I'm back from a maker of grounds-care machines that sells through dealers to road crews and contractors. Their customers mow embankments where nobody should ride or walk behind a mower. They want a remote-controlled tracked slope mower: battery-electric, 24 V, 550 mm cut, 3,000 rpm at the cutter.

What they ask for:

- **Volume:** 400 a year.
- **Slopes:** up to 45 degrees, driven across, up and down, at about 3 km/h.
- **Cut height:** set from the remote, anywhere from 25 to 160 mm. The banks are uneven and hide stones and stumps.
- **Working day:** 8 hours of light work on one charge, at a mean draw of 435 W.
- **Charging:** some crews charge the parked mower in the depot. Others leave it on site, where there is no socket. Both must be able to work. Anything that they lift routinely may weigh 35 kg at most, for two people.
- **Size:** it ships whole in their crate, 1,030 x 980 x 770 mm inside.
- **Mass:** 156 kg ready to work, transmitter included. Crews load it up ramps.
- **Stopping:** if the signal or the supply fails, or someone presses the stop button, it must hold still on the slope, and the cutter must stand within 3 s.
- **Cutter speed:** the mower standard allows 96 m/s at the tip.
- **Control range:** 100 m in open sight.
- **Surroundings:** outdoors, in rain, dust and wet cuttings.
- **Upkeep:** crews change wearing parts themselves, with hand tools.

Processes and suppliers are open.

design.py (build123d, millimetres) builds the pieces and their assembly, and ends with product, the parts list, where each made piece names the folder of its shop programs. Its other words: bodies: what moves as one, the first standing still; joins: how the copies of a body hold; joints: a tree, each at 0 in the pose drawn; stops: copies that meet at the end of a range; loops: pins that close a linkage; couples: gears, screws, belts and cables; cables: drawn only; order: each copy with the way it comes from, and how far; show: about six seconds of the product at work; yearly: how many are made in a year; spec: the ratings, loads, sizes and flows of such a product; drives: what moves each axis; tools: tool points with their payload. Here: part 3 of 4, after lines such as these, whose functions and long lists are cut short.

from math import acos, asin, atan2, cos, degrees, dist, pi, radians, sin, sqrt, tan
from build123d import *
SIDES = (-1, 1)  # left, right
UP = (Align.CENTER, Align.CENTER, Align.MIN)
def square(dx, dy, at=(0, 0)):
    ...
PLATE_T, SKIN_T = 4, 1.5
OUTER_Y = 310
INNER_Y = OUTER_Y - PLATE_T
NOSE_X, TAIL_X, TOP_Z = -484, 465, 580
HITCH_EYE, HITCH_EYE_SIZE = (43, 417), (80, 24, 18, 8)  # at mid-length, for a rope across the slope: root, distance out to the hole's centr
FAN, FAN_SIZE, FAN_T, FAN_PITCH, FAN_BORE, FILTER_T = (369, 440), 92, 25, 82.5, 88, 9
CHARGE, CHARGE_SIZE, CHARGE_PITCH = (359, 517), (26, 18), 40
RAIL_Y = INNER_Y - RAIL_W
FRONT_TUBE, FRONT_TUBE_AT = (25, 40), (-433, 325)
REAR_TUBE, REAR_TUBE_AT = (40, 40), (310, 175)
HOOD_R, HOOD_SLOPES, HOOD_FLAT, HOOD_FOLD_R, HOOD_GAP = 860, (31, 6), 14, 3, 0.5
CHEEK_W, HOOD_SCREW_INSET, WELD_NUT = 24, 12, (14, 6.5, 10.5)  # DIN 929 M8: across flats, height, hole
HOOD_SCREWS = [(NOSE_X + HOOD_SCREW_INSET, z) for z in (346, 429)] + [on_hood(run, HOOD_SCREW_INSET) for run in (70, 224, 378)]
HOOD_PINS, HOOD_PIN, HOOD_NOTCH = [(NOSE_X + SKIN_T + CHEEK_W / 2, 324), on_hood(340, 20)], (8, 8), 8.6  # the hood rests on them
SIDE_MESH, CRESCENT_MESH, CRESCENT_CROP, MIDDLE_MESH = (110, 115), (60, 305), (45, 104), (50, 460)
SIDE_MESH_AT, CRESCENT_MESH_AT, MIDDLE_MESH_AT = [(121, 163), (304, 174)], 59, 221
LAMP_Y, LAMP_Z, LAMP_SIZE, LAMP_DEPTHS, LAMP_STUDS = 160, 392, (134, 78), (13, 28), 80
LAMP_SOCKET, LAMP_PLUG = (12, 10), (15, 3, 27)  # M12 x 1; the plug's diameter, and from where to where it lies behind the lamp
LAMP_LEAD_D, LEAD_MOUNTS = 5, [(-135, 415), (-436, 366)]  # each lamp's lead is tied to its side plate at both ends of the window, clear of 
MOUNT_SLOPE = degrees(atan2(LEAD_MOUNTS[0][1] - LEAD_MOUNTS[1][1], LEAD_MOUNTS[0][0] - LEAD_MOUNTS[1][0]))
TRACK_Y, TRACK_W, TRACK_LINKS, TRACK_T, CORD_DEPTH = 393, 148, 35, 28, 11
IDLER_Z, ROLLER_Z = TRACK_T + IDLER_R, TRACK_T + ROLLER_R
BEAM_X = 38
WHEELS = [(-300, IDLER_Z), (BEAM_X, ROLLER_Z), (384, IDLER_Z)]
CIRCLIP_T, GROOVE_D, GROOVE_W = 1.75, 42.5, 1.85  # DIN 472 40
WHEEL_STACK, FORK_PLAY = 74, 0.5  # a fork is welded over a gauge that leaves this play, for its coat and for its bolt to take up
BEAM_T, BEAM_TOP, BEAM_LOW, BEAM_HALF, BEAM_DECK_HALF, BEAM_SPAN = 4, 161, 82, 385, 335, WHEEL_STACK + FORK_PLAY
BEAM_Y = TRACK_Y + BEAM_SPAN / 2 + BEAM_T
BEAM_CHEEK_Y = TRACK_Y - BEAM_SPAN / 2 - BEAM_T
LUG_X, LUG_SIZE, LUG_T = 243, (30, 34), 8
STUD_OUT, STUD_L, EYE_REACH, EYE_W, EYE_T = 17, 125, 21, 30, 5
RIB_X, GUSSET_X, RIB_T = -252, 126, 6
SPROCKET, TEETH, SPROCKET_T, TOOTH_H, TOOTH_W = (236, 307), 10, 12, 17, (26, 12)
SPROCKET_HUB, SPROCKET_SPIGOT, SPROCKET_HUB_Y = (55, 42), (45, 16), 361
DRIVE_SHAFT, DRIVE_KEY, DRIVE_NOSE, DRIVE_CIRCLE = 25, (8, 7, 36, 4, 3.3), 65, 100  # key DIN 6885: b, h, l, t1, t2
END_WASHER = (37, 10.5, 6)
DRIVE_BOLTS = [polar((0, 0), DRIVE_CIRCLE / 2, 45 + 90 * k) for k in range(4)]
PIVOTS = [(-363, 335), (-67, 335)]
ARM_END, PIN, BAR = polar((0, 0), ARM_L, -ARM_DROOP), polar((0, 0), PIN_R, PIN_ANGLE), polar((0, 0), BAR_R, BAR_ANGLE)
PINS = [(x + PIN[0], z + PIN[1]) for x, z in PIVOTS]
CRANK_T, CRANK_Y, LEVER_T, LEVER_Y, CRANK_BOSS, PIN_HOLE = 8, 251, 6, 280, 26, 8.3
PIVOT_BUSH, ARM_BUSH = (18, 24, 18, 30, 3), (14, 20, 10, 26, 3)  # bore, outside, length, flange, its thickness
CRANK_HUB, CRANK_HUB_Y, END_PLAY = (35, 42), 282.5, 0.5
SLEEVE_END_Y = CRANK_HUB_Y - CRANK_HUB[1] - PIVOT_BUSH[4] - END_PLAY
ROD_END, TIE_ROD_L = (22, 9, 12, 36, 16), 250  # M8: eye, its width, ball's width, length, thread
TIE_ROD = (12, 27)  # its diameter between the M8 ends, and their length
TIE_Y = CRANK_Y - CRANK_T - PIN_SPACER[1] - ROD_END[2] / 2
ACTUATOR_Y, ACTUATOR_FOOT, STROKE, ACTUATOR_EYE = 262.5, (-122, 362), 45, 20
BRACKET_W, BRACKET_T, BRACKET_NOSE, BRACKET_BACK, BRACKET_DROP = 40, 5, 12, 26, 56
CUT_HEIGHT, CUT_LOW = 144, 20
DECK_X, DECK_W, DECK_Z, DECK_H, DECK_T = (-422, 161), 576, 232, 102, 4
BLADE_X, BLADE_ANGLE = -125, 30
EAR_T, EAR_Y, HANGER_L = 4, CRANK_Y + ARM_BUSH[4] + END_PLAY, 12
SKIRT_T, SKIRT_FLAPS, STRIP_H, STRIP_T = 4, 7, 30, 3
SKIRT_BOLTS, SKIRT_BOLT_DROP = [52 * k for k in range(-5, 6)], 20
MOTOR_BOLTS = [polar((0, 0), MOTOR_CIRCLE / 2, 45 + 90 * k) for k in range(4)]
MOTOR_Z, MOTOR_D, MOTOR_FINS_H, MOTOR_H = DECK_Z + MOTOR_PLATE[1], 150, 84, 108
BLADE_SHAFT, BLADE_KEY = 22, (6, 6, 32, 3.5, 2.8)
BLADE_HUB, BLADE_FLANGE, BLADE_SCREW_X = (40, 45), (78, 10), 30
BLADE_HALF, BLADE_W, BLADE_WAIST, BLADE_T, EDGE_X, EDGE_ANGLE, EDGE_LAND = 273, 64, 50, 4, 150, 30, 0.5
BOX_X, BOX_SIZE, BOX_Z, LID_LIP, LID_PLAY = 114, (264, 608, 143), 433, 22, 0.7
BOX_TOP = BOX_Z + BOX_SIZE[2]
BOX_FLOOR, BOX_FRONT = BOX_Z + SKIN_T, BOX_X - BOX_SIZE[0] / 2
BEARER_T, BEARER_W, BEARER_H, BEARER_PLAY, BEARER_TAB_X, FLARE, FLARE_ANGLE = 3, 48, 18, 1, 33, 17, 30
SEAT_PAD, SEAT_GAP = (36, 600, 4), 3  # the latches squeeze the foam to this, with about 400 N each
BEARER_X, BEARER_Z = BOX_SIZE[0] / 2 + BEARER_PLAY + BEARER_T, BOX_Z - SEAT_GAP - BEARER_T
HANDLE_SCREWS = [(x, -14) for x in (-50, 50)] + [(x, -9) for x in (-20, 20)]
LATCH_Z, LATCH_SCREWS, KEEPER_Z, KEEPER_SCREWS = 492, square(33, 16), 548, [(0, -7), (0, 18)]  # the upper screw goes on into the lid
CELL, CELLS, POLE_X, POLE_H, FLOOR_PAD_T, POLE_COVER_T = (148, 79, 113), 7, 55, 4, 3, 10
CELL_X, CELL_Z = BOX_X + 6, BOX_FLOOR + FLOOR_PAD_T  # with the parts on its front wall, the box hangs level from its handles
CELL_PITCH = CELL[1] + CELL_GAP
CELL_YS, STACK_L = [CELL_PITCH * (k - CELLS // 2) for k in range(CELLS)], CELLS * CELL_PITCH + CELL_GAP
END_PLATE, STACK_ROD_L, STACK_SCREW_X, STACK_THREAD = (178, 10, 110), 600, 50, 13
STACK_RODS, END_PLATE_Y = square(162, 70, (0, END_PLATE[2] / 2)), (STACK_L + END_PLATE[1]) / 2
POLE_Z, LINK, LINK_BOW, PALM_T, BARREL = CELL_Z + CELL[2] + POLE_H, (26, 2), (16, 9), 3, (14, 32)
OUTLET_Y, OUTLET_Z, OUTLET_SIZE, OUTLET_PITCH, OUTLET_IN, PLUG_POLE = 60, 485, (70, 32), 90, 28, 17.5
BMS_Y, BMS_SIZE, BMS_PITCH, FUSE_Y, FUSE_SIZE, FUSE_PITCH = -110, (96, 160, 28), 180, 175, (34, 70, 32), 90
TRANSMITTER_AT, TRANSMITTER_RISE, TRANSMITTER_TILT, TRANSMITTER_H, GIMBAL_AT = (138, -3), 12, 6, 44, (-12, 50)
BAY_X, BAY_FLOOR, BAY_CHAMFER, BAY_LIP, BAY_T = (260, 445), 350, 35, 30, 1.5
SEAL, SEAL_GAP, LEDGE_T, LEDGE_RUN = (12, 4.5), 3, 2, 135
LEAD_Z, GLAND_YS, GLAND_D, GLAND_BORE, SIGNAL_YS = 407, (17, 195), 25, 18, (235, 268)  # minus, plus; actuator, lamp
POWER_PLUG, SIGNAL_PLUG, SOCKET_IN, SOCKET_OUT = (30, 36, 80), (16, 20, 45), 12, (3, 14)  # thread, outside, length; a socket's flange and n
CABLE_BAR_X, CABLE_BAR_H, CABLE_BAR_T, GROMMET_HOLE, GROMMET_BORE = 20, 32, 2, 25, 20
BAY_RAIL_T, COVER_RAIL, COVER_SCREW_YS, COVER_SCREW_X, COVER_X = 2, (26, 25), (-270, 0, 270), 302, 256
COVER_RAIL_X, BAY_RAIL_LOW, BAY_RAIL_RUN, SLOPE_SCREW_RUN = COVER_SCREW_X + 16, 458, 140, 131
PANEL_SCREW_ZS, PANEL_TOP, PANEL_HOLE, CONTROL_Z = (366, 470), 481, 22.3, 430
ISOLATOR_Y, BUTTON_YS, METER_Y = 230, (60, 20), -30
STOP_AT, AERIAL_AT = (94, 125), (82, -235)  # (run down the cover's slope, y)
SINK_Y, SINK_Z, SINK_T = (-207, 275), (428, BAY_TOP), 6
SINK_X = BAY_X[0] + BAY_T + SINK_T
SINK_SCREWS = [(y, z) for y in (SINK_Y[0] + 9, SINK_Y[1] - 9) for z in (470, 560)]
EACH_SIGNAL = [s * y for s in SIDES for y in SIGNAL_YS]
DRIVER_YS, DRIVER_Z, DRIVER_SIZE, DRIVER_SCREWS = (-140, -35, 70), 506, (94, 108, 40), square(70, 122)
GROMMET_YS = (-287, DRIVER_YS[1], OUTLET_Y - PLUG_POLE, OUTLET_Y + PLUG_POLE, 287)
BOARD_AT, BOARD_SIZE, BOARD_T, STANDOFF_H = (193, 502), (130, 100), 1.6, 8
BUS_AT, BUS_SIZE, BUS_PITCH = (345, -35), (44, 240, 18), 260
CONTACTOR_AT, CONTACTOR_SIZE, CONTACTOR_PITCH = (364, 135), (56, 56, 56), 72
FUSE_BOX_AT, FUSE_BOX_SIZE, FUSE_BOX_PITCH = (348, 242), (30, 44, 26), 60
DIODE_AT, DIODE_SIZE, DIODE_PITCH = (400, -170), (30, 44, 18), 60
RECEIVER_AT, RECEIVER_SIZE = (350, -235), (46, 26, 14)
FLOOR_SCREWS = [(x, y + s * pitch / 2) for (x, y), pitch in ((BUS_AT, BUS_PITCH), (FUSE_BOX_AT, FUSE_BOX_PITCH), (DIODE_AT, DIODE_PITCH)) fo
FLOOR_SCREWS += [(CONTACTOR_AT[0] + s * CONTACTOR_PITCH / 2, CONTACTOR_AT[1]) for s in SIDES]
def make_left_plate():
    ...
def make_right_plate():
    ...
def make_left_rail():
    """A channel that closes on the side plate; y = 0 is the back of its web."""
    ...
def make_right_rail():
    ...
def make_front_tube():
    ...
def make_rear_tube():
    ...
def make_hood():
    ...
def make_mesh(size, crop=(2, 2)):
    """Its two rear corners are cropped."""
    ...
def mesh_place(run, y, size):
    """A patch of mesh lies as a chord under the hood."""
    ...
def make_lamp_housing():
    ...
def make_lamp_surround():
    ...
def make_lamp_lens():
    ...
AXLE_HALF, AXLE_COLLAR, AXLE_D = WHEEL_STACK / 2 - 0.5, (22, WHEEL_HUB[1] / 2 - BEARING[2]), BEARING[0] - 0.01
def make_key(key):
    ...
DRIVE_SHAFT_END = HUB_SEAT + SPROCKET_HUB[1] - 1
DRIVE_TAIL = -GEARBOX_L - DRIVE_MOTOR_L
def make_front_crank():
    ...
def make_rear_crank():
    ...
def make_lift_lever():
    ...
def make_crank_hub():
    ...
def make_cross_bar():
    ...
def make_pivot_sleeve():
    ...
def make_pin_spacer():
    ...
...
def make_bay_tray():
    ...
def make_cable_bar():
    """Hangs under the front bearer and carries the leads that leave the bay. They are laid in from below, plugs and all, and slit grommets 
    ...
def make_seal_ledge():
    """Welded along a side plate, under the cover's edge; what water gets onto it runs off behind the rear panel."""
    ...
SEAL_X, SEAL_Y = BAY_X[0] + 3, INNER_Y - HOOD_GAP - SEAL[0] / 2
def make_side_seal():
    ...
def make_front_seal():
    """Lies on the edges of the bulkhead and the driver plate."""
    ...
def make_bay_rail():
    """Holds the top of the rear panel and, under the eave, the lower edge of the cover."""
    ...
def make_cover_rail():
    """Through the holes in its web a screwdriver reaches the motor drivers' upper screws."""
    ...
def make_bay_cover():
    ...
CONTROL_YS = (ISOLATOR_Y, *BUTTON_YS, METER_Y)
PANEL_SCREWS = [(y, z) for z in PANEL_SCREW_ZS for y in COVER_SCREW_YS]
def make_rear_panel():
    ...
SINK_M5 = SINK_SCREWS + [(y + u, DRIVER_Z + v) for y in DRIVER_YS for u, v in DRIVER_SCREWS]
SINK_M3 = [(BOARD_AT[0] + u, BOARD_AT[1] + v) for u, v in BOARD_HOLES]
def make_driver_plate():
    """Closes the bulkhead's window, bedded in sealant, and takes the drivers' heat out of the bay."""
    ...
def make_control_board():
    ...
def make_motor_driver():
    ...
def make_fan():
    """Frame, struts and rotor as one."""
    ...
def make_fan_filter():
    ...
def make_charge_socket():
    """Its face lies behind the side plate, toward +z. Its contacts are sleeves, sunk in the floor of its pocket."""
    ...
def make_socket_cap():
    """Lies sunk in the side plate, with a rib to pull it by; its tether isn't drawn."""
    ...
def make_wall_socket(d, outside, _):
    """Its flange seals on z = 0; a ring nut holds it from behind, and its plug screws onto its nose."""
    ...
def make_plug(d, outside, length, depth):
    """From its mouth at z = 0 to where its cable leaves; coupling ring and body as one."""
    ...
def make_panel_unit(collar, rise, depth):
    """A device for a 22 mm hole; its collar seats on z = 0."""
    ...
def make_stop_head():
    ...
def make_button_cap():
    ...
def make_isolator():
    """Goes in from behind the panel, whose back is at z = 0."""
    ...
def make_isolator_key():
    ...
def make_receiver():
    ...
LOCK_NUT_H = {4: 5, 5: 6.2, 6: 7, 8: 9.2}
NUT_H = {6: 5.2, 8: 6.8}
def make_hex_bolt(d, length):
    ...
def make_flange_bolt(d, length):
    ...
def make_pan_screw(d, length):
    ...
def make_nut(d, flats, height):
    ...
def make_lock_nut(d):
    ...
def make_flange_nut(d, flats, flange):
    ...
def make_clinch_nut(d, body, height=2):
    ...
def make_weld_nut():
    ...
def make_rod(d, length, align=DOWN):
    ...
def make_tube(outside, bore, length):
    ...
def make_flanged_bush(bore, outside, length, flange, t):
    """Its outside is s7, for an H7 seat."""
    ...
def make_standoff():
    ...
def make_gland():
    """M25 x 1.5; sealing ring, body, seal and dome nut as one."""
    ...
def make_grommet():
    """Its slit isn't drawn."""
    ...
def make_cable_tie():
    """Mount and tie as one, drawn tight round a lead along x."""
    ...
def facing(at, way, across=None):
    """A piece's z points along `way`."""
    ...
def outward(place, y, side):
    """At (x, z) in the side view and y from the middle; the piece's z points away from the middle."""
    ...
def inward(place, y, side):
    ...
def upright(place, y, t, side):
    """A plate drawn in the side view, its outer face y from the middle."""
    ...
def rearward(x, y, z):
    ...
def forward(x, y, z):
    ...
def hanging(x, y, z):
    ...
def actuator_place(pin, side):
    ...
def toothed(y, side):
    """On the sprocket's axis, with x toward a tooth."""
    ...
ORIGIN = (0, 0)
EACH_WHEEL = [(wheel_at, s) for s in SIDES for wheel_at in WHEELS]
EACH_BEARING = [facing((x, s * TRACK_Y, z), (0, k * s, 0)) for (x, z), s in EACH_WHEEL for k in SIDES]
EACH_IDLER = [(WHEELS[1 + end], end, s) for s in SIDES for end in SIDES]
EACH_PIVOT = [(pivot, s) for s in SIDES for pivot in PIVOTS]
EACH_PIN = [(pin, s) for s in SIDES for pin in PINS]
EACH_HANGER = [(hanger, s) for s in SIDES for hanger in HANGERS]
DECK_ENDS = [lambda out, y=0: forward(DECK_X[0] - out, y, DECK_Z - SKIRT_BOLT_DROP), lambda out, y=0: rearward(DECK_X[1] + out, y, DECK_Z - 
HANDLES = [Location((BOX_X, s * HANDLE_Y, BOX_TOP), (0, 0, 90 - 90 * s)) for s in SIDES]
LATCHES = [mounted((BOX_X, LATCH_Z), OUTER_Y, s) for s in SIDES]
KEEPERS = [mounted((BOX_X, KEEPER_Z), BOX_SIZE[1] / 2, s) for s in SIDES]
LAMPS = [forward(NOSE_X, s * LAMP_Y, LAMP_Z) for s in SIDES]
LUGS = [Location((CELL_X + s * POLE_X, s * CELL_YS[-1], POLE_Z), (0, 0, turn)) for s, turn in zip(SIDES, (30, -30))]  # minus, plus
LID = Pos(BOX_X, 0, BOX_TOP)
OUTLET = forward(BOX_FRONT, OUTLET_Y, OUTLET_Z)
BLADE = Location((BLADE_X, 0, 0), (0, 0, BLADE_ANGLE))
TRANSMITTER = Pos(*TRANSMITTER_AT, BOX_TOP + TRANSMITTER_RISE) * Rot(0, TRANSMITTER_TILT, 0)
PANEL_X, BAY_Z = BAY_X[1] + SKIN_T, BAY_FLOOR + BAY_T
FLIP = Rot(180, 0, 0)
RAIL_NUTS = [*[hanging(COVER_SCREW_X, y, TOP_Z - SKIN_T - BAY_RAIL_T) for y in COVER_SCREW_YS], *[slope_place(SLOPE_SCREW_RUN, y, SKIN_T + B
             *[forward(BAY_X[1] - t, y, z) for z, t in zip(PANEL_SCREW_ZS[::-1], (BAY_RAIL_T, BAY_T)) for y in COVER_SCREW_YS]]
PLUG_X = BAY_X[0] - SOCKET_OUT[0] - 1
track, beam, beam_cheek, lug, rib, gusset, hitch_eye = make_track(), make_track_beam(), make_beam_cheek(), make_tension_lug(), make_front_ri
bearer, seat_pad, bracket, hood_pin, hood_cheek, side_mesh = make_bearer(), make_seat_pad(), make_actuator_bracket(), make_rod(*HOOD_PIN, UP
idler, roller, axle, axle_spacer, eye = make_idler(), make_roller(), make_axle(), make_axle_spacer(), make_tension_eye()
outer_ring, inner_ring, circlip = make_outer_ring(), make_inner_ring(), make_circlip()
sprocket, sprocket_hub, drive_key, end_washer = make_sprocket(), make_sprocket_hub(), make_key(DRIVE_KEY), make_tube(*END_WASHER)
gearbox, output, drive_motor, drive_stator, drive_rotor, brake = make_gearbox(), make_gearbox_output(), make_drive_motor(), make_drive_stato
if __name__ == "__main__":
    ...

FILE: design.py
    front_crank, rear_crank, lever, crank_hub, sleeve, pin_spacer = make_front_crank(), make_rear_crank(), make_lift_lever(), make_crank_hub(), make_pivot_sleeve(), make_pin_spacer()
    pivot_bush, arm_bush, hanger_sleeve, rod_end, ball = make_flanged_bush(*PIVOT_BUSH), make_flanged_bush(*ARM_BUSH), make_hanger_sleeve(), make_rod_end(), make_rod_end_ball()
    actuator, actuator_cap, actuator_motor, actuator_rod, actuator_eye = make_actuator_housing(), make_actuator_cap(), make_actuator_motor(), make_actuator_rod(), make_actuator_eye()
    ear, skirt, cell, cell_link, cable_lug, end_plate = make_deck_ear(), make_skirt(), make_cell(), make_cell_link(), make_cable_lug(), make_end_plate()
    long_strip, short_strip, cell_spacer = make_long_strip(), make_short_strip(), make_cell_spacer()
    lamp, surround, lens, handle_plate, bail, grip = make_lamp_housing(), make_lamp_surround(), make_lamp_lens(), make_handle_plate(), make_handle_bail(), make_handle_grip()
    latch_base, latch_lever, latch_grip, latch_bail, keeper = make_latch_base(), make_latch_lever(), make_latch_grip(), make_latch_bail(), make_latch_keeper()
    gimbal, stick, knob, toggle = make_transmitter_gimbal(), make_transmitter_stick(), make_transmitter_knob(), make_transmitter_toggle()
    driver, fan, fan_filter, grommet, standoff, button, button_cap = make_motor_driver(), make_fan(), make_fan_filter(), make_grommet(), make_standoff(), make_panel_unit(29, 6, 36), make_button_cap()
    long_bolt, flange_bolt, hanger_bolt, big_nut, panel_nut = make_flange_bolt(12, 100), make_flange_bolt(8, 20), make_flange_bolt(8, 30), make_flange_nut(12, 18, 26), make_nut(22, 26, 5)
    stud, stud_nut, tie_rod, jam_nut, wall_stud = make_rod(10, STUD_L), make_flange_nut(10, 15, 21.8), make_tie_rod(), make_nut(8, 13, NUT_H[8]), make_rod(5, 12, UP)
    end_bolt, skirt_bolt, pole_bolt, blade_screw = make_hex_bolt(10, 30), make_hex_bolt(6, 20), make_hex_bolt(6, 12), make_hex_bolt(8, 16)
    lever_pin, foot_pin, stack_rod, stack_nut = make_hex_bolt(8, 70), make_hex_bolt(8, 55), make_rod(6, STACK_ROD_L), make_nut(6, 10, NUT_H[6])
    tie_pin, pivot_bolt, lever_sleeve, foot_sleeve = make_hex_bolt(8, 40), make_flange_bolt(12, 90), make_lever_sleeve(), make_foot_sleeve()
    gland, gland_nut, weld_nut, pole_cover, cable_tie = make_gland(), make_nut(GLAND_D, 32, 6), make_weld_nut(), make_pole_cover(), make_cable_tie()
    ledge, side_seal, lamp_plug = make_seal_ledge(), make_side_seal(), make_plug(LAMP_SOCKET[0], LAMP_PLUG[0], LAMP_PLUG[2] - LAMP_PLUG[1], LAMP_SOCKET[1] - LAMP_PLUG[1])
    (power_socket, power_nut, power_plug), (signal_socket, signal_nut, signal_plug) = [
        (make_wall_socket(*size), make_tube(size[1] + 2, size[0], 6), make_plug(*size, PLUG_X - BAY_X[0] + SOCKET_OUT[1])) for size in (POWER_PLUG, SIGNAL_PLUG)]
    pan = {size: make_pan_screw(*size) for size in ((3, 6), (4, 6), (4, 10), (4, 12), (4, 45), (5, 8), (5, 10), (5, 12), (6, 10), (8, 16))}
    lock_nut = {d: make_lock_nut(d) for d in LOCK_NUT_H}
    clinch = {4: make_clinch_nut(4, 7.9), 5: make_clinch_nut(5, 8.7), 6: make_clinch_nut(6, 11, 4)}

    assembly = Compound(children=[
        upright(ORIGIN, OUTER_Y, PLATE_T, -1) * make_left_plate(),  # Left plate-1
        upright(ORIGIN, OUTER_Y, PLATE_T, 1) * make_right_plate(),  # Right plate-1
        Pos(0, -RAIL_Y, 0) * make_left_rail(),  # Left rail-1
        Pos(0, RAIL_Y, 0) * make_right_rail(),  # Right rail-1
        Pos(FRONT_TUBE_AT[0], 0, FRONT_TUBE_AT[1]) * make_front_tube(),  # Front tube-1
        Pos(REAR_TUBE_AT[0], 0, REAR_TUBE_AT[1]) * make_rear_tube(),  # Rear tube-1
        *[Location((BEAM_X, s * BEAM_Y, 0), (0, 0, 90 + 90 * s)) * beam for s in SIDES],  # Track beam
        *[upright((BEAM_X, 0), BEAM_CHEEK_Y + BEAM_T, BEAM_T, s) * beam_cheek for s in SIDES],  # Beam cheek
        *[facing((BEAM_X + end * LUG_X, s * BEAM_Y, IDLER_Z), (s, 0, 0)) * lug for _, end, s in EACH_IDLER],  # Tension lug
        *[facing((RIB_X, s * OUTER_Y, 0), (s, 0, 0)) * rib for s in SIDES],  # Front rib
        *[facing((GUSSET_X, s * OUTER_Y, 0), (s, 0, 0)) * gusset for s in SIDES],  # Rear gusset
        *[facing((HITCH_EYE[0], s * OUTER_Y, HITCH_EYE[1]), (0, 0, 1), (0, s, 0)) * hitch_eye for s in SIDES],  # Hitch eye
        *[Location((BOX_X + s * BEARER_X, 0, BEARER_Z), (0, 0, 90 + 90 * s)) * bearer for s in SIDES],  # Bearer
        *[Pos(BOX_X + s * (BEARER_X - 9 - SEAT_PAD[0] / 2), 0, BEARER_Z + BEARER_T) * seat_pad for s in SIDES],  # Seat pad
        *[Pos(ACTUATOR_FOOT[0], s * (RAIL_Y - BRACKET_W / 2), ACTUATOR_FOOT[1]) * bracket for s in SIDES],  # Actuator bracket
        *[inward(at, INNER_Y, s) * hood_pin for s in SIDES for at in HOOD_PINS],  # Hood pin
        Location() * make_bay_tray(),  # Bay tray-1
        Location() * make_cover_rail(),  # Cover rail-1
        Location() * make_bay_rail(),  # Bay rail-1
        *[Pos(0, s * (INNER_Y - SEAL[0] / 2), 0) * ledge for s in SIDES],  # Seal ledge
        *[place * clinch[6] for place in RAIL_NUTS],  # Rail nut
        rearward(CABLE_BAR_X, 0, 0) * make_cable_bar(),  # Cable bar-1

        *[outward(SPROCKET, INNER_Y, s) * gearbox for s in SIDES],  # Gearbox
        *[toothed(INNER_Y, s) * output for s in SIDES],  # Gearbox output
        *[outward(SPROCKET, INNER_Y, s) * drive_motor for s in SIDES],  # Drive motor
        *[outward(SPROCKET, INNER_Y, s) * drive_stator for s in SIDES],  # Drive stator
        *[outward(SPROCKET, INNER_Y, s) * drive_rotor for s in SIDES],  # Drive rotor
        *[inward(SPROCKET, INNER_Y + DRIVE_TAIL, s) * brake for s in SIDES],  # Drive brake
        *[outward(SPROCKET, OUTER_Y, s) * Pos(*at) * flange_bolt for s in SIDES for at in DRIVE_BOLTS],  # Gearbox bolt
        *[toothed(SPROCKET_HUB_Y + 20, s) * Pos(DRIVE_SHAFT / 2 - DRIVE_KEY[3], 0) * drive_key for s in SIDES],  # Sprocket key
        *[toothed(SPROCKET_HUB_Y, s) * sprocket_hub for s in SIDES],  # Sprocket hub
        *[toothed(TRACK_Y, s) * sprocket for s in SIDES],  # Sprocket
        *[toothed(SPROCKET_HUB_Y + SPROCKET_HUB[1], s) * end_washer for s in SIDES],  # Sprocket washer
        *[toothed(SPROCKET_HUB_Y + SPROCKET_HUB[1] + END_WASHER[2], s) * end_bolt for s in SIDES],  # Sprocket bolt

        *[outward(at, TRACK_Y, s) * idler for at, _, s in EACH_IDLER],  # Idler
        *[outward(WHEELS[1], TRACK_Y, s) * roller for s in SIDES],  # Roller
        *[place * Pos(0, 0, AXLE_COLLAR[1] - CIRCLIP_T) * circlip for place in EACH_BEARING],  # Circlip
        *[place * Pos(0, 0, AXLE_COLLAR[1]) * outer_ring for place in EACH_BEARING],  # Bearing outer ring
        *[place * Pos(0, 0, AXLE_COLLAR[1]) * inner_ring for place in EACH_BEARING],  # Bearing inner ring
        *[place * Pos(0, 0, WHEEL_STACK / 2) * FLIP * axle_spacer for place in EACH_BEARING],  # Axle spacer
        *[outward(at, TRACK_Y, s) * axle for at, s in EACH_WHEEL],  # Axle
        *[outward(at, BEAM_Y + EYE_T * (at != WHEELS[1]), s) * long_bolt for at, s in EACH_WHEEL],  # Axle bolt
        *[inward(at, BEAM_CHEEK_Y, s) * big_nut for at, s in EACH_WHEEL],  # Axle nut
        *[facing((x, s * BEAM_Y, z), (0, s, 0), (-end, 0, 0)) * eye for (x, z), end, s in EACH_IDLER],  # Tension eye
        *[facing((x - end * EYE_REACH, s * (BEAM_Y + STUD_OUT), z), (end, 0, 0)) * stud for (x, z), end, s in EACH_IDLER],  # Tension stud
        *[facing((BEAM_X + end * (LUG_X + k * LUG_T / 2), s * (BEAM_Y + STUD_OUT), IDLER_Z), (k * end, 0, 0), (0, 0, 1)) * stud_nut for _, end, s in EACH_IDLER for k in (1, -1)],  # Tension nut
        *[upright(ORIGIN, TRACK_Y, 0, s) * track for s in SIDES],  # Track

        *[upright(PIVOTS[0], CRANK_Y, CRANK_T, s) * front_crank for s in SIDES],  # Front crank
        *[upright(PIVOTS[1], CRANK_Y, CRANK_T, s) * rear_crank for s in SIDES],  # Rear crank
        *[upright(PIVOTS[0], LEVER_Y, LEVER_T, s) * lever for s in SIDES],  # Lift lever

        Pos(PIVOTS[0][0] + BAR[0], 0, PIVOTS[0][1] + BAR[1]) * make_cross_bar(),  # Cross bar-1
        *[inward(at, CRANK_HUB_Y, s) * crank_hub for at, s in EACH_PIVOT],  # Crank hub
        *[place * pivot_bush for at, s in EACH_PIVOT for place in (outward(at, CRANK_HUB_Y, s), inward(at, CRANK_HUB_Y - CRANK_HUB[1], s))],  # Pivot bush
        *[inward(at, INNER_Y, s) * sleeve for at, s in EACH_PIVOT],  # Pivot sleeve
        *[outward(at, OUTER_Y, s) * pivot_bolt for at, s in EACH_PIVOT],  # Pivot bolt
        *[inward(at, SLEEVE_END_Y, s) * big_nut for at, s in EACH_PIVOT],  # Pivot nut
        *[outward(at, CRANK_Y, s) * arm_bush for at, s in EACH_HANGER],  # Arm bush
        *[inward(at, EAR_Y, s) * hanger_sleeve for at, s in EACH_HANGER],  # Hanger sleeve
        *[inward(at, EAR_Y - HANGER_L, s) * hanger_bolt for at, s in EACH_HANGER],  # Hanger screw
        *[outward(at, EAR_Y + EAR_T, s) * lock_nut[8] for at, s in EACH_HANGER],  # Hanger nut
        *[actuator_place(ACTUATOR_FOOT, s) * actuator for s in SIDES],  # Actuator housing
        *[actuator_place(ACTUATOR_FOOT, s) * actuator_cap for s in SIDES],  # Actuator cap
        *[actuator_place(ACTUATOR_FOOT, s) * actuator_motor for s in SIDES],  # Actuator motor
        *[actuator_place(PINS[0], s) * actuator_rod for s in SIDES],  # Actuator rod
        *[actuator_place(PINS[0], s) * actuator_eye for s in SIDES],  # Actuator eye
        *[inward(ACTUATOR_FOOT, RAIL_Y - BRACKET_W, s) * foot_pin for s in SIDES],  # Foot bolt
        *[outward(ACTUATOR_FOOT, RAIL_Y, s) * lock_nut[8] for s in SIDES],  # Foot nut
        *[inward(at, CRANK_Y - CRANK_T, s) * pin_spacer for at, s in EACH_PIN],  # Pin spacer
        *[inward(ACTUATOR_FOOT, RAIL_Y - BRACKET_T, s) * foot_sleeve for s in SIDES],  # Foot sleeve
        *[outward(PINS[0], CRANK_Y, s) * lever_sleeve for s in SIDES],  # Lever sleeve
        *[inward(PINS[0], TIE_Y - ROD_END[2] / 2, s) * lock_nut[8] for s in SIDES],  # Lever nut
        *[outward(PINS[0], LEVER_Y, s) * lever_pin for s in SIDES],  # Lever bolt
        *[inward(PINS[1], TIE_Y - ROD_END[2] / 2, s) * lock_nut[8] for s in SIDES],  # Tie nut
        *[outward(PINS[1], CRANK_Y, s) * tie_pin for s in SIDES],  # Tie bolt
        *[outward(at, TIE_Y, s) * ball for at, s in EACH_PIN],  # Rod end ball
        *[outward(at, TIE_Y, s) * Rot(0, 0, 180 * PINS.index(at)) * rod_end for at, s in EACH_PIN],  # Rod end
        *[rearward((PINS[0][0] + PINS[1][0] + TIE_ROD_L) / 2, s * TIE_Y, PINS[0][1]) * tie_rod for s in SIDES],  # Tie rod
        *[place * jam_nut for s in SIDES for place in (rearward(PINS[0][0] + ROD_END[3], s * TIE_Y, PINS[0][1]), forward(PINS[1][0] - ROD_END[3], s * TIE_Y, PINS[0][1]))],  # Jam nut

        Pos(DECK_MID, 0, DECK_Z) * make_deck(),  # Deck-1
        *[upright(at, EAR_Y + EAR_T, EAR_T, s) * ear for at, s in EACH_HANGER],  # Deck ear
        Pos(BLADE_X, 0, DECK_Z) * make_motor_plate(),  # Motor plate-1
        hanging(BLADE_X, 0, DECK_Z - DECK_T) * make_shaft_guard(),  # Shaft guard-1
        *[end(0) * skirt for end in DECK_ENDS],  # Skirt
        *[end(SKIRT_T) * long_strip for end in DECK_ENDS],  # Long strip
        *[end(SKIRT_T) * short_strip for end in DECK_ENDS],  # Short strip
        *[end(-DECK_T, y) * FLIP * skirt_bolt for end in DECK_ENDS for y in SKIRT_BOLTS],  # Skirt bolt
        *[end(SKIRT_T + STRIP_T, y) * lock_nut[6] for end in DECK_ENDS for y in SKIRT_BOLTS],  # Skirt nut
        Pos(BLADE_X, 0, MOTOR_Z) * make_blade_motor(),  # Blade motor-1
        Pos(BLADE_X, 0, MOTOR_Z) * make_blade_motor_cap(),  # Blade motor cap-1
        Pos(BLADE_X, 0, MOTOR_Z) * make_blade_stator(),  # Blade stator-1
        Pos(BLADE_X, 0, MOTOR_Z + MOTOR_H) * brake,  # Blade brake-1
        *[hanging(BLADE_X + x, y, DECK_Z - DECK_T) * flange_bolt for x, y in MOTOR_BOLTS],  # Motor bolt
        BLADE * Pos(0, 0, MOTOR_Z) * make_blade_rotor(),  # Blade rotor-1
        BLADE * Pos(BLADE_SHAFT / 2 - BLADE_KEY[3], 0, MOTOR_Z + BLADE_SHOULDER - 22) * make_key(BLADE_KEY),  # Blade key-1
        BLADE * Pos(0, 0, CUT_HEIGHT + BLADE_T) * make_blade_hub(),  # Blade hub-1
        BLADE * Location((0, 0, CUT_HEIGHT), (0, 0, 90)) * make_blade(),  # Blade-1
        BLADE * hanging(0, 0, CUT_HEIGHT) * end_washer,  # Blade washer-1
        BLADE * hanging(0, 0, CUT_HEIGHT - END_WASHER[2]) * end_bolt,  # Blade bolt-1
        *[BLADE * hanging(0, s * BLADE_SCREW_X, CUT_HEIGHT) * blade_screw for s in SIDES],  # Blade screw

        Location() * make_hood(),  # Hood-1
        *[upright(ORIGIN, INNER_Y - HOOD_GAP, PLATE_T, s) * hood_cheek for s in SIDES],  # Hood cheek
        *[mesh_place(run, s * y, SIDE_MESH) * side_mesh for run, y in SIDE_MESH_AT for s in SIDES],  # Side mesh
        mesh_place(CRESCENT_MESH_AT, 0, CRESCENT_MESH) * make_mesh(CRESCENT_MESH, CRESCENT_CROP),  # Crescent mesh-1
        mesh_place(MIDDLE_MESH_AT, 0, MIDDLE_MESH) * make_mesh(MIDDLE_MESH),  # Middle mesh-1
        *[inward(at, INNER_Y - HOOD_GAP - PLATE_T, s) * weld_nut for s in SIDES for at in HOOD_SCREWS],  # Hood nut
        *[outward(at, OUTER_Y, s) * pan[8, 16] for s in SIDES for at in HOOD_SCREWS],  # Hood screw
        *[place * lamp for place in LAMPS],  # Lamp housing
        *[place * surround for place in LAMPS],  # Lamp surround
        *[place * lens for place in LAMPS],  # Lamp lens
        *[place * Pos(k * LAMP_STUDS / 2, 0, -SKIN_T) * FLIP * lock_nut[5] for place in LAMPS for k in SIDES],  # Lamp nut
        *[place * Pos(0, 0, -LAMP_PLUG[1]) * FLIP * lamp_plug for place in LAMPS],  # Lamp plug
        *[inward(at, INNER_Y, s) * Rot(0, 0, s * MOUNT_SLOPE) * cable_tie for s in SIDES for at in LEAD_MOUNTS],  # Cable tie

        Pos(BOX_X, 0, BOX_Z) * make_battery_box(),  # Battery box-1
        Pos(CELL_X, 0, BOX_FLOOR) * make_floor_pad(),  # Floor pad-1
        *[Pos(CELL_X, s * END_PLATE_Y, BOX_FLOOR) * end_plate for s in SIDES],  # End plate
        *[outward((CELL_X + x, BOX_FLOOR + z), STACK_ROD_L / 2, 1) * stack_rod for x, z in STACK_RODS],  # Stack rod
        *[outward((CELL_X + x, BOX_FLOOR + z), END_PLATE_Y + END_PLATE[1] / 2, s) * stack_nut for s in SIDES for x, z in STACK_RODS],  # Stack nut
        *[hanging(x, y, BOX_Z) * pan[5, 12] for x, y in STACK_SCREWS],  # Stack screw
        *[outward((CELL_X, CELL_Z + CELL[2] / 2), k * CELL_PITCH - STACK_L / 2, 1) * cell_spacer for k in range(CELLS + 1)],  # Cell spacer
        *[hanging(CELL_X + s * POLE_X, 0, BOX_TOP - SKIN_T) * pole_cover for s in SIDES],  # Pole cover
        *[Location((CELL_X, y, CELL_Z), (0, 0, 180 * k)) * cell for k, y in enumerate(CELL_YS)],  # Cell
        *[Pos(CELL_X + POLE_X * (-1) ** k, y + CELL_PITCH / 2, POLE_Z) * cell_link for k, y in enumerate(CELL_YS[:-1])],  # Cell link
        *[place * cable_lug for place in LUGS],  # Cable lug
        *[Pos(CELL_X + s * POLE_X, y, POLE_Z + (PALM_T if y == s * CELL_YS[-1] else LINK[1])) * pole_bolt for y in CELL_YS for s in SIDES],  # Pole bolt
        *[rearward(BOX_FRONT, y, OUTLET_Z) * wall_stud for y in BOX_STUDS],  # Wall stud
        rearward(BOX_FRONT + SKIN_T, BMS_Y, OUTLET_Z) * Rot(0, 0, 90) * make_footed_case(BMS_SIZE, BMS_PITCH),  # Battery manager-1
        rearward(BOX_FRONT + SKIN_T, FUSE_Y, OUTLET_Z) * Rot(0, 0, 90) * make_footed_case(FUSE_SIZE, FUSE_PITCH),  # Main fuse-1
        *[rearward(BOX_FRONT + SKIN_T + 3, y, OUTLET_Z) * lock_nut[5] for y in BOX_STUDS],  # Stud nut
        OUTLET * make_battery_outlet(),  # Battery outlet-1
        OUTLET * make_battery_plug(),  # Battery plug-1
        *[OUTLET * Pos(s * OUTLET_PITCH / 2, 0, -SKIN_T) * FLIP * clinch[5] for s in SIDES],  # Outlet nut
        *[OUTLET * Pos(s * OUTLET_PITCH / 2, 0, 3) * pan[5, 8] for s in SIDES],  # Outlet screw
        LID * make_battery_lid(),  # Battery lid-1
        *[LID * facing(at, way) * FLIP * clinch[5] for at, way in lid_screws(2 * SKIN_T + LID_PLAY)],  # Lid nut
        *[LID * facing(at, way) * pan[5, 8] for at, way in lid_screws(0)],  # Lid screw
        *[place * handle_plate for place in HANDLES],  # Handle plate
        *[place * bail for place in HANDLES],  # Handle bail
        *[place * grip for place in HANDLES],  # Handle grip
        *[place * Pos(*at, -SKIN_T) * FLIP * clinch[5] for place in HANDLES for at in HANDLE_SCREWS],  # Handle nut
        *[place * Pos(*at, 2) * pan[5, 8] for place in HANDLES for at in HANDLE_SCREWS],  # Handle screw
        *[place * keeper for place in KEEPERS],  # Latch keeper
        *[place * Pos(*at, -depth) * FLIP * clinch[4] for place in KEEPERS for at, depth in zip(KEEPER_SCREWS, (SKIN_T, 2 * SKIN_T + LID_PLAY))],  # Keeper nut
        *[place * Pos(*at, 2) * pan[4, 10] for place in KEEPERS for at in KEEPER_SCREWS],  # Keeper screw
        *[place * latch_base for place in LATCHES],  # Latch base
        *[place * latch_lever for place in LATCHES],  # Latch lever
        *[place * latch_grip for place in LATCHES],  # Latch grip
        *[place * latch_bail for place in LATCHES],  # Latch bail
        *[place * Pos(*at, 2) * pan[4, 6] for place in LATCHES for at in LATCH_SCREWS],  # Latch screw

        rearward(SINK_X - SINK_T, 0, 0) * make_driver_plate(),  # Driver plate-1
        *[forward(BAY_X[0], y, z) * pan[5, 8] for y, z in SINK_SCREWS],  # Plate screw
        *[rearward(SINK_X, y, DRIVER_Z) * driver for y in DRIVER_YS],  # Motor driver
        *[rearward(SINK_X + 3, y, z) * pan[5, 10] for y, z in SINK_M5[len(SINK_SCREWS):]],  # Driver screw
        *[rearward(SINK_X, y, z) * standoff for y, z in SINK_M3],  # Standoff
        rearward(SINK_X + STANDOFF_H, *BOARD_AT) * make_control_board(),  # Control board-1
        *[rearward(SINK_X + STANDOFF_H + BOARD_T, y, z) * pan[3, 6] for y, z in SINK_M3],  # Board screw
        *[forward(CABLE_BAR_X, y, LEAD_Z) * grommet for y in GROMMET_YS],  # Grommet
        *[forward(BAY_X[0], y, LEAD_Z) * gland for y in GLAND_YS],  # Cable gland
        *[rearward(BAY_X[0] + BAY_T, y, LEAD_Z) * gland_nut for y in GLAND_YS],  # Gland nut
        *[forward(BAY_X[0], y, LEAD_Z) * power_socket for y in DRIVER_YS],  # Motor socket
        *[rearward(BAY_X[0] + BAY_T, y, LEAD_Z) * power_nut for y in DRIVER_YS],  # Motor socket nut
        *[forward(PLUG_X, y, LEAD_Z) * power_plug for y in DRIVER_YS],  # Motor plug
        *[forward(BAY_X[0], y, LEAD_Z) * signal_socket for y in EACH_SIGNAL],  # Signal socket
        *[rearward(BAY_X[0] + BAY_T, y, LEAD_Z) * signal_nut for y in EACH_SIGNAL],  # Signal socket nut
        *[forward(PLUG_X, y, LEAD_Z) * signal_plug for y in EACH_SIGNAL],  # Signal plug
        Pos(*FUSE_BOX_AT, BAY_Z) * make_footed_case(FUSE_BOX_SIZE, FUSE_BOX_PITCH),  # Fuse box-1
        Pos(*DIODE_AT, BAY_Z) * make_footed_case(DIODE_SIZE, DIODE_PITCH),  # Charge diode-1
        Pos(*BUS_AT, BAY_Z) * make_footed_case(BUS_SIZE, BUS_PITCH),  # Bus block-1
        Location((*CONTACTOR_AT, BAY_Z), (0, 0, 90)) * make_footed_case((CONTACTOR_SIZE[1], CONTACTOR_SIZE[0], CONTACTOR_SIZE[2]), CONTACTOR_PITCH),  # Contactor-1
        *[hanging(x, y, BAY_FLOOR) * clinch[5] for x, y in FLOOR_SCREWS],  # Floor nut
        *[Pos(x, y, BAY_Z + 3) * pan[5, 8] for x, y in FLOOR_SCREWS],  # Floor screw
        Pos(*RECEIVER_AT, BAY_Z) * make_receiver(),  # Receiver-1
        *[inward(FAN, INNER_Y, s) * fan for s in SIDES],  # Fan
        *[outward(FAN, OUTER_Y, s) * fan_filter for s in SIDES],  # Fan filter
        *[outward(at, OUTER_Y + FILTER_T, s) * pan[4, 45] for s in SIDES for at in square(FAN_PITCH, FAN_PITCH, FAN)],  # Fan screw
        *[inward(at, INNER_Y - FAN_T, s) * lock_nut[4] for s in SIDES for at in square(FAN_PITCH, FAN_PITCH, FAN)],  # Fan nut
        outward(CHARGE, INNER_Y, -1) * make_charge_socket(),  # Charge socket-1
        *[outward((CHARGE[0] + k * CHARGE_PITCH / 2, CHARGE[1]), OUTER_Y, -1) * pan[4, 12] for k in SIDES],  # Socket screw
        outward(CHARGE, INNER_Y, -1) * make_socket_cap(),  # Socket cap-1
        rearward(BAY_X[1], 0, 0) * make_rear_panel(),  # Rear panel-1
        *[rearward(PANEL_X, y, z) * pan[6, 10] for y, z in PANEL_SCREWS],  # Panel screw
        rearward(BAY_X[1], ISOLATOR_Y, CONTROL_Z) * make_isolator(),  # Isolator-1
        rearward(BAY_X[1], ISOLATOR_Y, CONTROL_Z) * make_isolator_key(),  # Isolator key-1
        *[rearward(PANEL_X, y, CONTROL_Z) * button for y in BUTTON_YS],  # Push button
        *[rearward(PANEL_X, y, CONTROL_Z) * button_cap for y in BUTTON_YS],  # Button cap
        rearward(PANEL_X, METER_Y, CONTROL_Z) * make_panel_unit(30, 12, 36),  # Voltmeter-1
        slope_place(*STOP_AT) * make_panel_unit(29.5, 6, 46),  # Emergency stop-1
        slope_place(*STOP_AT) * make_stop_head(),  # Emergency stop head-1
        slope_place(*AERIAL_AT) * make_panel_unit(44, 16, 18),  # Aerial-1
        *[(rearward(PANEL_X, y, CONTROL_Z) if y == ISOLATOR_Y else forward(BAY_X[1], y, CONTROL_Z)) * panel_nut for y in CONTROL_YS],  # Panel nut
        *[slope_place(*at, SKIN_T) * FLIP * panel_nut for at in (STOP_AT, AERIAL_AT)],  # Panel nut
        Location() * make_bay_cover(),  # Bay cover-1
        *[Pos(0, s * SEAL_Y, 0) * side_seal for s in SIDES],  # Side seal
        Pos(SEAL_X, 0, TOP_Z - SKIN_T) * make_front_seal(),  # Front seal-1
        *[Pos(COVER_SCREW_X, y, TOP_Z) * pan[6, 10] for y in COVER_SCREW_YS],  # Cover screw
        *[slope_place(SLOPE_SCREW_RUN, y) * pan[6, 10] for y in COVER_SCREW_YS],  # Cover screw

        TRANSMITTER * make_transmitter(),  # Transmitter-1
        TRANSMITTER * make_transmitter_bar(),  # Transmitter bar-1
        TRANSMITTER * Pos(50, 0, TRANSMITTER_H + 2) * make_transmitter_display(),  # Transmitter display-1
        *[TRANSMITTER * Pos(GIMBAL_AT[0], s * GIMBAL_AT[1], TRANSMITTER_H + 2) * gimbal for s in SIDES],  # Transmitter gimbal
        *[TRANSMITTER * Pos(GIMBAL_AT[0], s * GIMBAL_AT[1], TRANSMITTER_H + 6) * stick for s in SIDES],  # Transmitter stick
        *[TRANSMITTER * Pos(-46, s * 10, TRANSMITTER_H) * knob for s in SIDES],  # Transmitter knob
        *[TRANSMITTER * Pos(-50, s * 62, TRANSMITTER_H) * toggle for s in SIDES],  # Transmitter toggle
        *[TRANSMITTER * facing((SHOULDER_MID.X, s * SHOULDER_MID.Y, TRANSMITTER_H / 2), (-SHOULDER_RUN.Y, s * SHOULDER_RUN.X, 0), (0, 0, 1)) * toggle for s in SIDES],  # Transmitter toggle
    ])


# ---------------------------------------------------------------- product

BLUE, BLACK, RED, ZINC, YELLOW_ZINC = "#1346c8 paint", "#121212 paint", "#d8231c paint", "zinc steel", "#c9b35a steel"
STEEL, SHEET = "mild steel S235", "steel DC01"
PITCHES = {3: 0.5, 4: 0.7, 5: 0.8, 6: 1, 8: 1.25, 10: 1.5, 12: 1.75, 16: 1.5, 22: 1.5, 25: 1.5, 30: 1.5}


def thread(d, start, end, male=False, pitch=None):
    return {"male": male, "d": d, "pitch": pitch or PITCHES[d], "from": list(start), "to": list(end)}


def tapped(d, places, z0, z1, male=False):
    return [thread(d, (*at, z0), (*at, z1), male) for at in places]


def made(material, finish, **more):
    return {"material": material, "finish": finish, **more}


def unit(bought, material, finish, grams, **more):
    return {"bought": bought, "material": material, "finish": finish, "grams": grams, **more}


def standard(name, finish=ZINC):
    return {"bought": name, "finish": finish}


def locked(name):
    return standard(f"{name} thread lock")


MADE = {
    **{name: made(STEEL, BLUE, threads=tapped(4, [(BOX_X + x, LATCH_Z + z) for x, z in LATCH_SCREWS], 0, PLATE_T)) for name in ("Left plate", "Right plate")},
    **{name: made(STEEL, BLUE) for name in ("Left rail", "Right rail", "Front tube", "Rear tube", "Track beam", "Beam cheek", "Tension lug", "Front rib", "Rear gusset", "Bearer", "Actuator bracket", "Hood cheek", "Hitch eye")},
    **{name: made(SHEET, BLUE) for name in ("Bay tray", "Bay rail", "Cover rail", "Seal ledge", "Cable bar", "Bay cover", "Rear panel", "Hood")},
    **{name: made(STEEL, BLACK) for name in ("Sprocket", "Sprocket hub", "Front crank", "Rear crank", "Lift lever", "Cross bar", "Crank hub", "Deck", "Deck ear", "Motor plate", "Shaft guard")},
    "Tension eye": made(STEEL, "blackened steel", threads=[thread(10, (EYE_REACH, 0, STUD_OUT), (EYE_REACH + EYE_T, 0, STUD_OUT))]),
    **{name: made("cast iron", "#7d8886 steel") for name in ("Idler", "Roller")},
    **{name: made("steel C45", ZINC) for name in ("Axle", "Pivot sleeve", "Lever sleeve", "Foot sleeve", "Hanger sleeve")},
    **{name: made("free-cutting steel 11SMnPb30", ZINC) for name in ("Axle spacer", "Pin spacer")},
    "Blade hub": made("steel C45", ZINC, threads=tapped(8, [(0, s * BLADE_SCREW_X) for s in SIDES], 0, BLADE_FLANGE[1])),
    "Blade": made("alloy steel 42CrMo4", BLACK),
    "Tie rod": made("steel C45", ZINC, threads=tapped(8, [ORIGIN], -TIE_ROD[1], 0, True) + tapped(8, [ORIGIN], TIE_ROD[1] - TIE_ROD_L, -TIE_ROD_L, True)),
    **{name: made(STEEL, RED) for name in ("Long strip", "Short strip")},
    "Skirt": made("rubber EPDM", "#2e2e2c rubber"),
    "Floor pad": made("rubber EPDM", "black rubber"),
    **{name: made("foam", "dark grey foam") for name in ("Seat pad", "Cell spacer", "Pole cover")},  # firm, with closed cells
    **{name: made(SHEET, BLACK) for name in ("Battery box", "Battery lid")},
    "End plate": made("aluminium 6061-T6", "aluminium", threads=tapped(5, [(s * STACK_SCREW_X, 0) for s in SIDES], 0, STACK_THREAD)),
    "Cell link": made("copper", "tin"),
    "Driver plate": made("aluminium 5052-H32", "aluminium", threads=tapped(5, SINK_M5, 0, SINK_T) + tapped(3, SINK_M3, 0, SINK_T)),
    "Control board": made("FR4", "green plastic"),
}

GEAR_MOTOR = "brushless gear motor 24 V 600 W 3300 rpm, Hall sensors, planetary gearbox 40:1, spring brake 4 N m"
BLADE_MOTOR = "brushless motor 24 V 1500 W 3000 rpm, Hall sensors, sealed bearings, spring brake 4 N m, IP65"
ACTUATOR = "electric linear actuator 24 V, 1500 N, 6 mm/s, 1.5 A, stroke 45, rear eye 12.2, front eye slotted 12.2 by 62, self-locking, end switches, potentiometer"
LAMP, HANDLE, LATCH = "LED lamp 24 V 6 W, 134 x 78, M12 connector, IP67", "folding chest handle 100 mm, stainless, rubber grip", "latch clamp 4001 with adjustable U-bolt and keeper, 1000 N"
TRANSMITTER_UNIT, CONNECTOR, TIE_END = "radio transmitter 2.4 GHz, 8 channels, two sticks", "battery connector, two poles, keyed, 350 A", "rod end SI8T/K, female M8, lined, 10 kN"
STOP_BUTTON, PUSH_BUTTON, ISOLATOR = "emergency stop switch for a 22 mm hole, mushroom head, twist release, 2 NC, IP65", "push button 22 mm, 1 NO, IP65", "battery isolator switch 24 V 300 A with key"
AXLE_BOLT, PIVOT_BOLT = (unit(f"hex flange bolt M12 x {length}, class 8.8, DIN 6921", "steel, class 8.8", YELLOW_ZINC, length + 10, threads=tapped(12, [ORIGIN], 30 - length, -length, True)) for length in (100, 90))
SHORT_BOLT = unit("hex flange bolt M8 x 20, class 8.8, DIN 6921, thread lock", "steel, class 8.8", ZINC, 16, threads=tapped(8, [ORIGIN], -2.5, -20, True))
POWER, SIGNAL = "round connector M30, keyed, IP67, three poles of 100 A (200 A peak) and eight for signals", "round connector M16, keyed, IP67, five poles of 5 A"
BIG_NUT = unit("serrated flange nut M12, class 8, DIN 6923", "steel, class 8", ZINC, 20, threads=tapped(12, [ORIGIN], 0, 12))
PANEL_THREAD = tapped(22, [ORIGIN], -0.5, -14, True)
BOUGHT = {
    "Track": unit("rubber track 148 x 60 x 35, steel cores and cords", "rubber", "#45453f rubber", 7950, flexible=True),
    "Gearbox": unit(GEAR_MOTOR, "aluminium and steel", BLACK, 2000, threads=tapped(8, DRIVE_BOLTS, 0, -19)),
    "Gearbox output": unit(GEAR_MOTOR, "steel", "steel", 1500, threads=tapped(10, [ORIGIN], DRIVE_SHAFT_END, DRIVE_SHAFT_END - 27)),
    "Drive motor": unit(GEAR_MOTOR, "aluminium", "aluminium", 1100),
    "Drive stator": unit(GEAR_MOTOR, "electrical steel and copper", "copper", 1600),
    "Drive rotor": unit(GEAR_MOTOR, "steel and magnets", "steel", 1000),
    "Drive brake": unit(GEAR_MOTOR, "steel", "blackened steel", 750),
    "Gearbox bolt": SHORT_BOLT, "Motor bolt": SHORT_BOLT, "Axle bolt": AXLE_BOLT, "Pivot bolt": PIVOT_BOLT, "Axle nut": BIG_NUT, "Pivot nut": BIG_NUT,
    "Sprocket key": unit("parallel key DIN 6885 A 8 x 7 x 36", "steel C45", "steel", 15),
    "Blade key": unit("parallel key DIN 6885 A 6 x 6 x 32", "steel C45", "steel", 9),
    **{name: unit("shaft end washer 10.5 x 37 x 6", "steel C45", "blackened steel", 46) for name in ("Sprocket washer", "Blade washer")},
    "Sprocket bolt": locked("ISO4017 M10x30"), "Blade bolt": locked("ISO4017 M10x30"), "Blade screw": locked("ISO4017 M8x16"),
    "Circlip": unit("bore circlip DIN 472 40 x 1.75, groove 42.5 x 1.85", "spring steel", "blackened steel", 5, flexible=True),
    "Bearing outer ring": standard("BEARING 6203 2RS", "steel"), "Bearing inner ring": standard("BEARING 6203 2RS", "steel"),
    "Tension stud": standard("ROD M10x125", "blackened steel"), "Tension nut": unit("serrated flange nut M10, class 8, DIN 6923", "steel, class 8", ZINC, 11, threads=tapped(10, [ORIGIN], 0, 10)),
    "Pivot bush": unit("flanged sintered bush 18 x 24 x 18, flange 30 x 3", "sintered bronze", "bronze", 30),
    "Arm bush": unit("flanged sintered bush 14 x 20 x 10, flange 26 x 3", "sintered bronze", "bronze", 15),
    "Hanger screw": unit("hex flange bolt M8 x 30, class 8.8, DIN 6921", "steel, class 8.8", ZINC, 19, threads=tapped(8, [ORIGIN], -8, -30, True)),
    "Actuator housing": unit(ACTUATOR, "aluminium", "#dcdcd4 aluminium", 420),
    "Actuator cap": unit(ACTUATOR, "PA6", "black plastic", 15),
    "Actuator motor": unit(ACTUATOR, "steel", "#7d8484 steel", 290),
    "Actuator rod": unit(ACTUATOR, "stainless steel", "chrome", 180),
    "Actuator eye": unit(ACTUATOR, "steel", "blackened steel", 100),
    "Foot bolt": standard("ISO4017 M8x55"), "Lever bolt": standard("ISO4017 M8x70", "blackened steel"), "Tie bolt": standard("ISO4017 M8x40"),
    **{name: standard("ISO7040 M8") for name in ("Foot nut", "Lever nut", "Tie nut", "Hanger nut")},
    "Rod end": unit(TIE_END, ZINC, YELLOW_ZINC, 33, threads=[thread(8, (ROD_END[3], 0, 0), (ROD_END[3] - ROD_END[4], 0, 0))]),
    "Rod end ball": unit(TIE_END, "bearing steel", "chrome", 10),
    "Jam nut": standard("ISO4032 M8"),
    "Skirt bolt": standard("ISO4017 M6x20", YELLOW_ZINC), "Skirt nut": standard("ISO7040 M6", YELLOW_ZINC),
    "Blade motor": unit(BLADE_MOTOR, "aluminium", "aluminium", 1400, threads=tapped(8, MOTOR_BOLTS, 0, 13)),
    "Blade motor cap": unit(BLADE_MOTOR, "aluminium", BLACK, 450),
    "Blade stator": unit(BLADE_MOTOR, "electrical steel and copper", "copper", 2200),
    "Blade brake": unit(BLADE_MOTOR, "steel", "blackened steel", 750),
    "Blade rotor": unit(BLADE_MOTOR, "steel and magnets", "steel", 1760, threads=tapped(10, [ORIGIN], BLADE_SHAFT_END, BLADE_SHAFT_END + 27)),
    **{name: unit(f"woven steel mesh, cut {size[0]} x {size[1]}", "mild steel", "#5a72c4 paint", round(size[0] * size[1] / 500)) for name, size in (("Side mesh", SIDE_MESH), ("Crescent mesh", CRESCENT_MESH), ("Middle mesh", MIDDLE_MESH))},
    "Hood pin": unit("weld pin 8 x 8, ISO 13918 UT", "steel", BLUE, 3),
    "Hood screw": locked("ISO7045 M8x16"), "Hood nut": unit("hexagon weld nut M8, DIN 929", "steel", BLUE, 5, threads=tapped(8, [ORIGIN], -0.9, WELD_NUT[1])),
    "Lamp housing": unit(LAMP, "PC", "#eee6ea plastic", 110, threads=tapped(5, [(s * LAMP_STUDS / 2, 0) for s in SIDES], 0, -12, True) + [thread(LAMP_SOCKET[0], (0, 0, -2), (0, 0, -LAMP_SOCKET[1]), True, 1)]),
    "Lamp plug": unit("round plug M12, keyed, IP67, two poles of 4 A", "PA6", "black plastic", 8, threads=[thread(LAMP_SOCKET[0], (0, 0, 0), (0, 0, LAMP_SOCKET[1] - LAMP_PLUG[1]), pitch=1)]),
    "Lamp surround": unit(LAMP, "PC", "#ee3a44 plastic", 30),
    "Lamp lens": unit(LAMP, "PC", "#cfc8c4 plastic", 40),
    "Lamp nut": standard("ISO7040 M5"), "Stud nut": standard("ISO7040 M5"), "Fan nut": standard("ISO10511 M4"),
    "Cell": unit("prismatic lithium cell 3.7 V 145 Ah, 148 x 79 x 113", "aluminium in film", "#3a78c8 plastic", 2500, threads=tapped(6, [(s * POLE_X, 0) for s in SIDES], CELL[2] + POLE_H, CELL[2] + POLE_H - 11)),
    "Cable lug": unit("crimp cable lug 35 mm2, M6", "copper", "tin", 14),
    "Pole bolt": locked("ISO4017 M6x12"), "Wall stud": standard("STUD M5x12"),
    "Stack rod": standard("ROD M6x600"), "Stack nut": locked("ISO4032 M6"), "Stack screw": locked("ISO7045 M5x12"),

    "Battery manager": unit("battery management unit 7S 24 V 200 A, 350 A for 30 s, protection, balancing, two thermistors", "aluminium", "#b02a22 aluminium", 620),
    "Main fuse": unit("fuse holder with fuse 32 V 250 A, slow", "PA6", "black plastic", 130),
    "Battery outlet": unit(CONNECTOR, "PC", "red plastic", 170), "Battery plug": unit(CONNECTOR, "PC", "red plastic", 190),
    **{name: standard("CLINCH M5") for name in ("Outlet nut", "Lid nut", "Handle nut", "Floor nut")}, "Keeper nut": standard("CLINCH M4"), "Rail nut": standard("CLINCH M6"),
    **{name: locked("ISO7045 M5x8") for name in ("Handle screw", "Lid screw", "Plate screw", "Floor screw")}, "Outlet screw": standard("ISO7045 M5x8 nylon patch"),
    "Driver screw": locked("ISO7045 M5x10"), "Board screw": locked("ISO7045 M3x6"), "Latch screw": locked("ISO7045 M4x6"), "Keeper screw": locked("ISO7045 M4x10"),
    "Socket screw": standard("ISO7045 M4x12 nylon patch", "blackened steel"), "Fan screw": standard("ISO7045 M4x45"), "Panel screw": locked("ISO7045 M6x10"), "Cover screw": locked("ISO7045 M6x10"),
    "Handle plate": unit(HANDLE, "stainless steel 304", "stainless steel", 110),
    "Handle bail": unit(HANDLE, "stainless steel 304", "stainless steel", 70),
    "Handle grip": unit(HANDLE, "rubber", "#55564e rubber", 10),
    **{name: unit(LATCH, ZINC, ZINC, grams) for name, grams in (("Latch base", 25), ("Latch lever", 30), ("Latch bail", 18), ("Latch keeper", 14))},
    "Latch grip": unit(LATCH, "PVC", "#ee2a22 plastic", 4),
    "Motor driver": unit("brushless motor driver 24 V, 80 A, 150 A peak, Hall inputs, ramps, braking, brake output, ready output", "aluminium", "aluminium", 560),
    "Standoff": unit("hexagon standoff M3 x 8, male and female", "brass", "brass", 2, threads=tapped(3, [ORIGIN], STANDOFF_H, STANDOFF_H - 6) + tapped(3, [ORIGIN], 0, -SINK_T, True)),
    "Grommet": unit("slit rubber grommet for a 25 mm hole, 25 x 20, 2 mm panel", "rubber", "black rubber", 3, flexible=True),
    "Cable tie": unit("cable tie 2.5 x 100 on a self-adhesive mount 19 x 19, weatherproof, acrylic foam tape", "PA6", "black plastic", 1.5),
    "Cable gland": unit("cable gland M25 x 1.5, cable 11 to 18 mm, nylon, IP68", "PA6", "black plastic", 20, threads=tapped(GLAND_D, [ORIGIN], 0, -10, True)),
    "Gland nut": unit("lock nut M25 x 1.5", "PA6", "black plastic", 3, threads=tapped(GLAND_D, [ORIGIN], 0, 6)),
    **{name: piece for kind, sold_as, (d, *_), grams in (("Motor", POWER, POWER_PLUG, (45, 8, 90)), ("Signal", SIGNAL, SIGNAL_PLUG, (8, 2, 15))) for name, piece in (
        (f"{kind} socket", unit(f"panel socket of a {sold_as}", "PA6", "black plastic", grams[0], threads=tapped(d, [ORIGIN], 0, -SOCKET_IN, True) + tapped(d, [ORIGIN], *SOCKET_OUT, True))),
        (f"{kind} socket nut", unit(f"ring nut M{d} x 1.5", "PA6", "black plastic", grams[1], threads=tapped(d, [ORIGIN], 0, 6))),
        (f"{kind} plug", unit(f"cable plug of a {sold_as}", "PA6", "black plastic", grams[2], threads=tapped(d, [ORIGIN], 0, PLUG_X - BAY_X[0] + SOCKET_OUT[1]))))},
    **{name: unit(f"self-adhesive EPDM foam strip 12 x 4.5, closed cells, cut {length} long", "foam", "black foam", round(length / 125)) for name, length in (("Side seal", 238), ("Front seal", 587))},
    "Charge diode": unit("ideal diode module 40 V 30 A", "aluminium", "aluminium", 45),
    "Socket cap": unit("tethered sealing cap for the charging socket, IP65", "rubber", "black rubber", 3),
    "Fuse box": unit("covered holder for two blade fuses, with fuses 32 V 5 A and 30 A", "PA6", "black plastic", 45),
    "Bus block": unit("two-pole bus block 300 A, covered, with fused taps of 100, 50, 50 and 5 A", "copper in PA6", "black plastic", 420),
    "Contactor": unit("sealed contactor 300 A, coil 24 V 0.3 A", "PA6", "dark grey plastic", 400),
    "Receiver": unit("radio receiver 2.4 GHz, 5 V, serial output, fail-safe, lead to an outside aerial", "ABS", "black plastic", 15),
    "Aerial": unit("puck aerial 2.4 GHz for a 22 mm hole", "ASA", "black plastic", 30, threads=PANEL_THREAD),
    "Fan": unit("axial fan 92 x 92 x 25, 24 V 3 W, 87 m3/h", "PBT", "black plastic", 85),
    "Fan filter": unit("fan filter cover for 92 mm fans", "PP", "#1b1c1a plastic", 30),
    "Charge socket": unit("charging socket, two shrouded female poles and two for an interlock, 29.4 V 20 A, holes 40 apart", "PA6", "black plastic", 20, threads=tapped(4, [(s * CHARGE_PITCH / 2, 0) for s in SIDES], 0, -8)),
    "Isolator": unit(ISOLATOR, "PA6", "black plastic", 190, threads=tapped(22, [ORIGIN], 0.5, 8, True)), "Isolator key": unit(ISOLATOR, "PA6", "red plastic", 6),
    "Emergency stop": unit(STOP_BUTTON, "PA6", "yellow plastic", 42, threads=PANEL_THREAD), "Emergency stop head": unit(STOP_BUTTON, "PA6", "red plastic", 14),
    "Push button": unit(PUSH_BUTTON, "stainless steel", "chrome", 35, threads=PANEL_THREAD), "Button cap": unit(PUSH_BUTTON, "PC", "green plastic", 2),
    "Voltmeter": unit("panel voltmeter 22 mm, 6 to 60 V", "PC", "black plastic", 20, threads=PANEL_THREAD),
    "Panel nut": unit("lock nut M22 x 1.5", "PA6", "black plastic", 3, threads=tapped(22, [ORIGIN], 0, 5)),
    **{f"Transmitter{part}": unit(TRANSMITTER_UNIT, material, finish, grams) for part, material, finish, grams in (
        ("", "ABS", "#f4f2e8 plastic", 480), (" bar", "steel", "chrome", 20), (" display", "glass", "#8a7a45 plastic", 10), (" gimbal", "ABS", "#26282a plastic", 25),
        (" stick", "aluminium", "aluminium", 3), (" knob", "ABS", "black plastic", 1), (" toggle", "brass", "chrome", 3))},
}


def n(names, *numbers):
    """The copies with these numbers, of each piece in a list of names parted by commas."""
    return [f"{name}-{k}" for name in names.split(", ") for k in numbers or (1,)]


def upto(names, count):
    return n(names, *range(1, count + 1))


def half(names, count, side):
    """The left or right half of a piece's copies."""
    return n(names, *range(1 + count // 2 * (side > 0), 1 + count // 2 * (1 + (side > 0))))


def joined(how, firsts, seconds):
    """Pairs two lists of copies; the shorter is spread evenly over the longer."""
    count = max(len(firsts), len(seconds))
    return [[firsts[k * len(firsts) // count], seconds[k * len(seconds) // count], how] for k in range(count)]


PLATES, RAILS = n("Left plate, Right plate"), n("Left rail, Right rail")
WHEEL_COPIES = ["Idler-1", "Roller-1", "Idler-2", "Idler-3", "Roller-2", "Idler-4"]
HANDS = {-1: "left", 1: "right"}
WHEEL_NAMES = [f"{HANDS[s]} {name}" for s in SIDES for name in ("front idler", "roller", "rear idler")]
MESHES = upto("Side mesh", 4) + n("Crescent mesh, Middle mesh")

bodies = {"frame": PLATES}
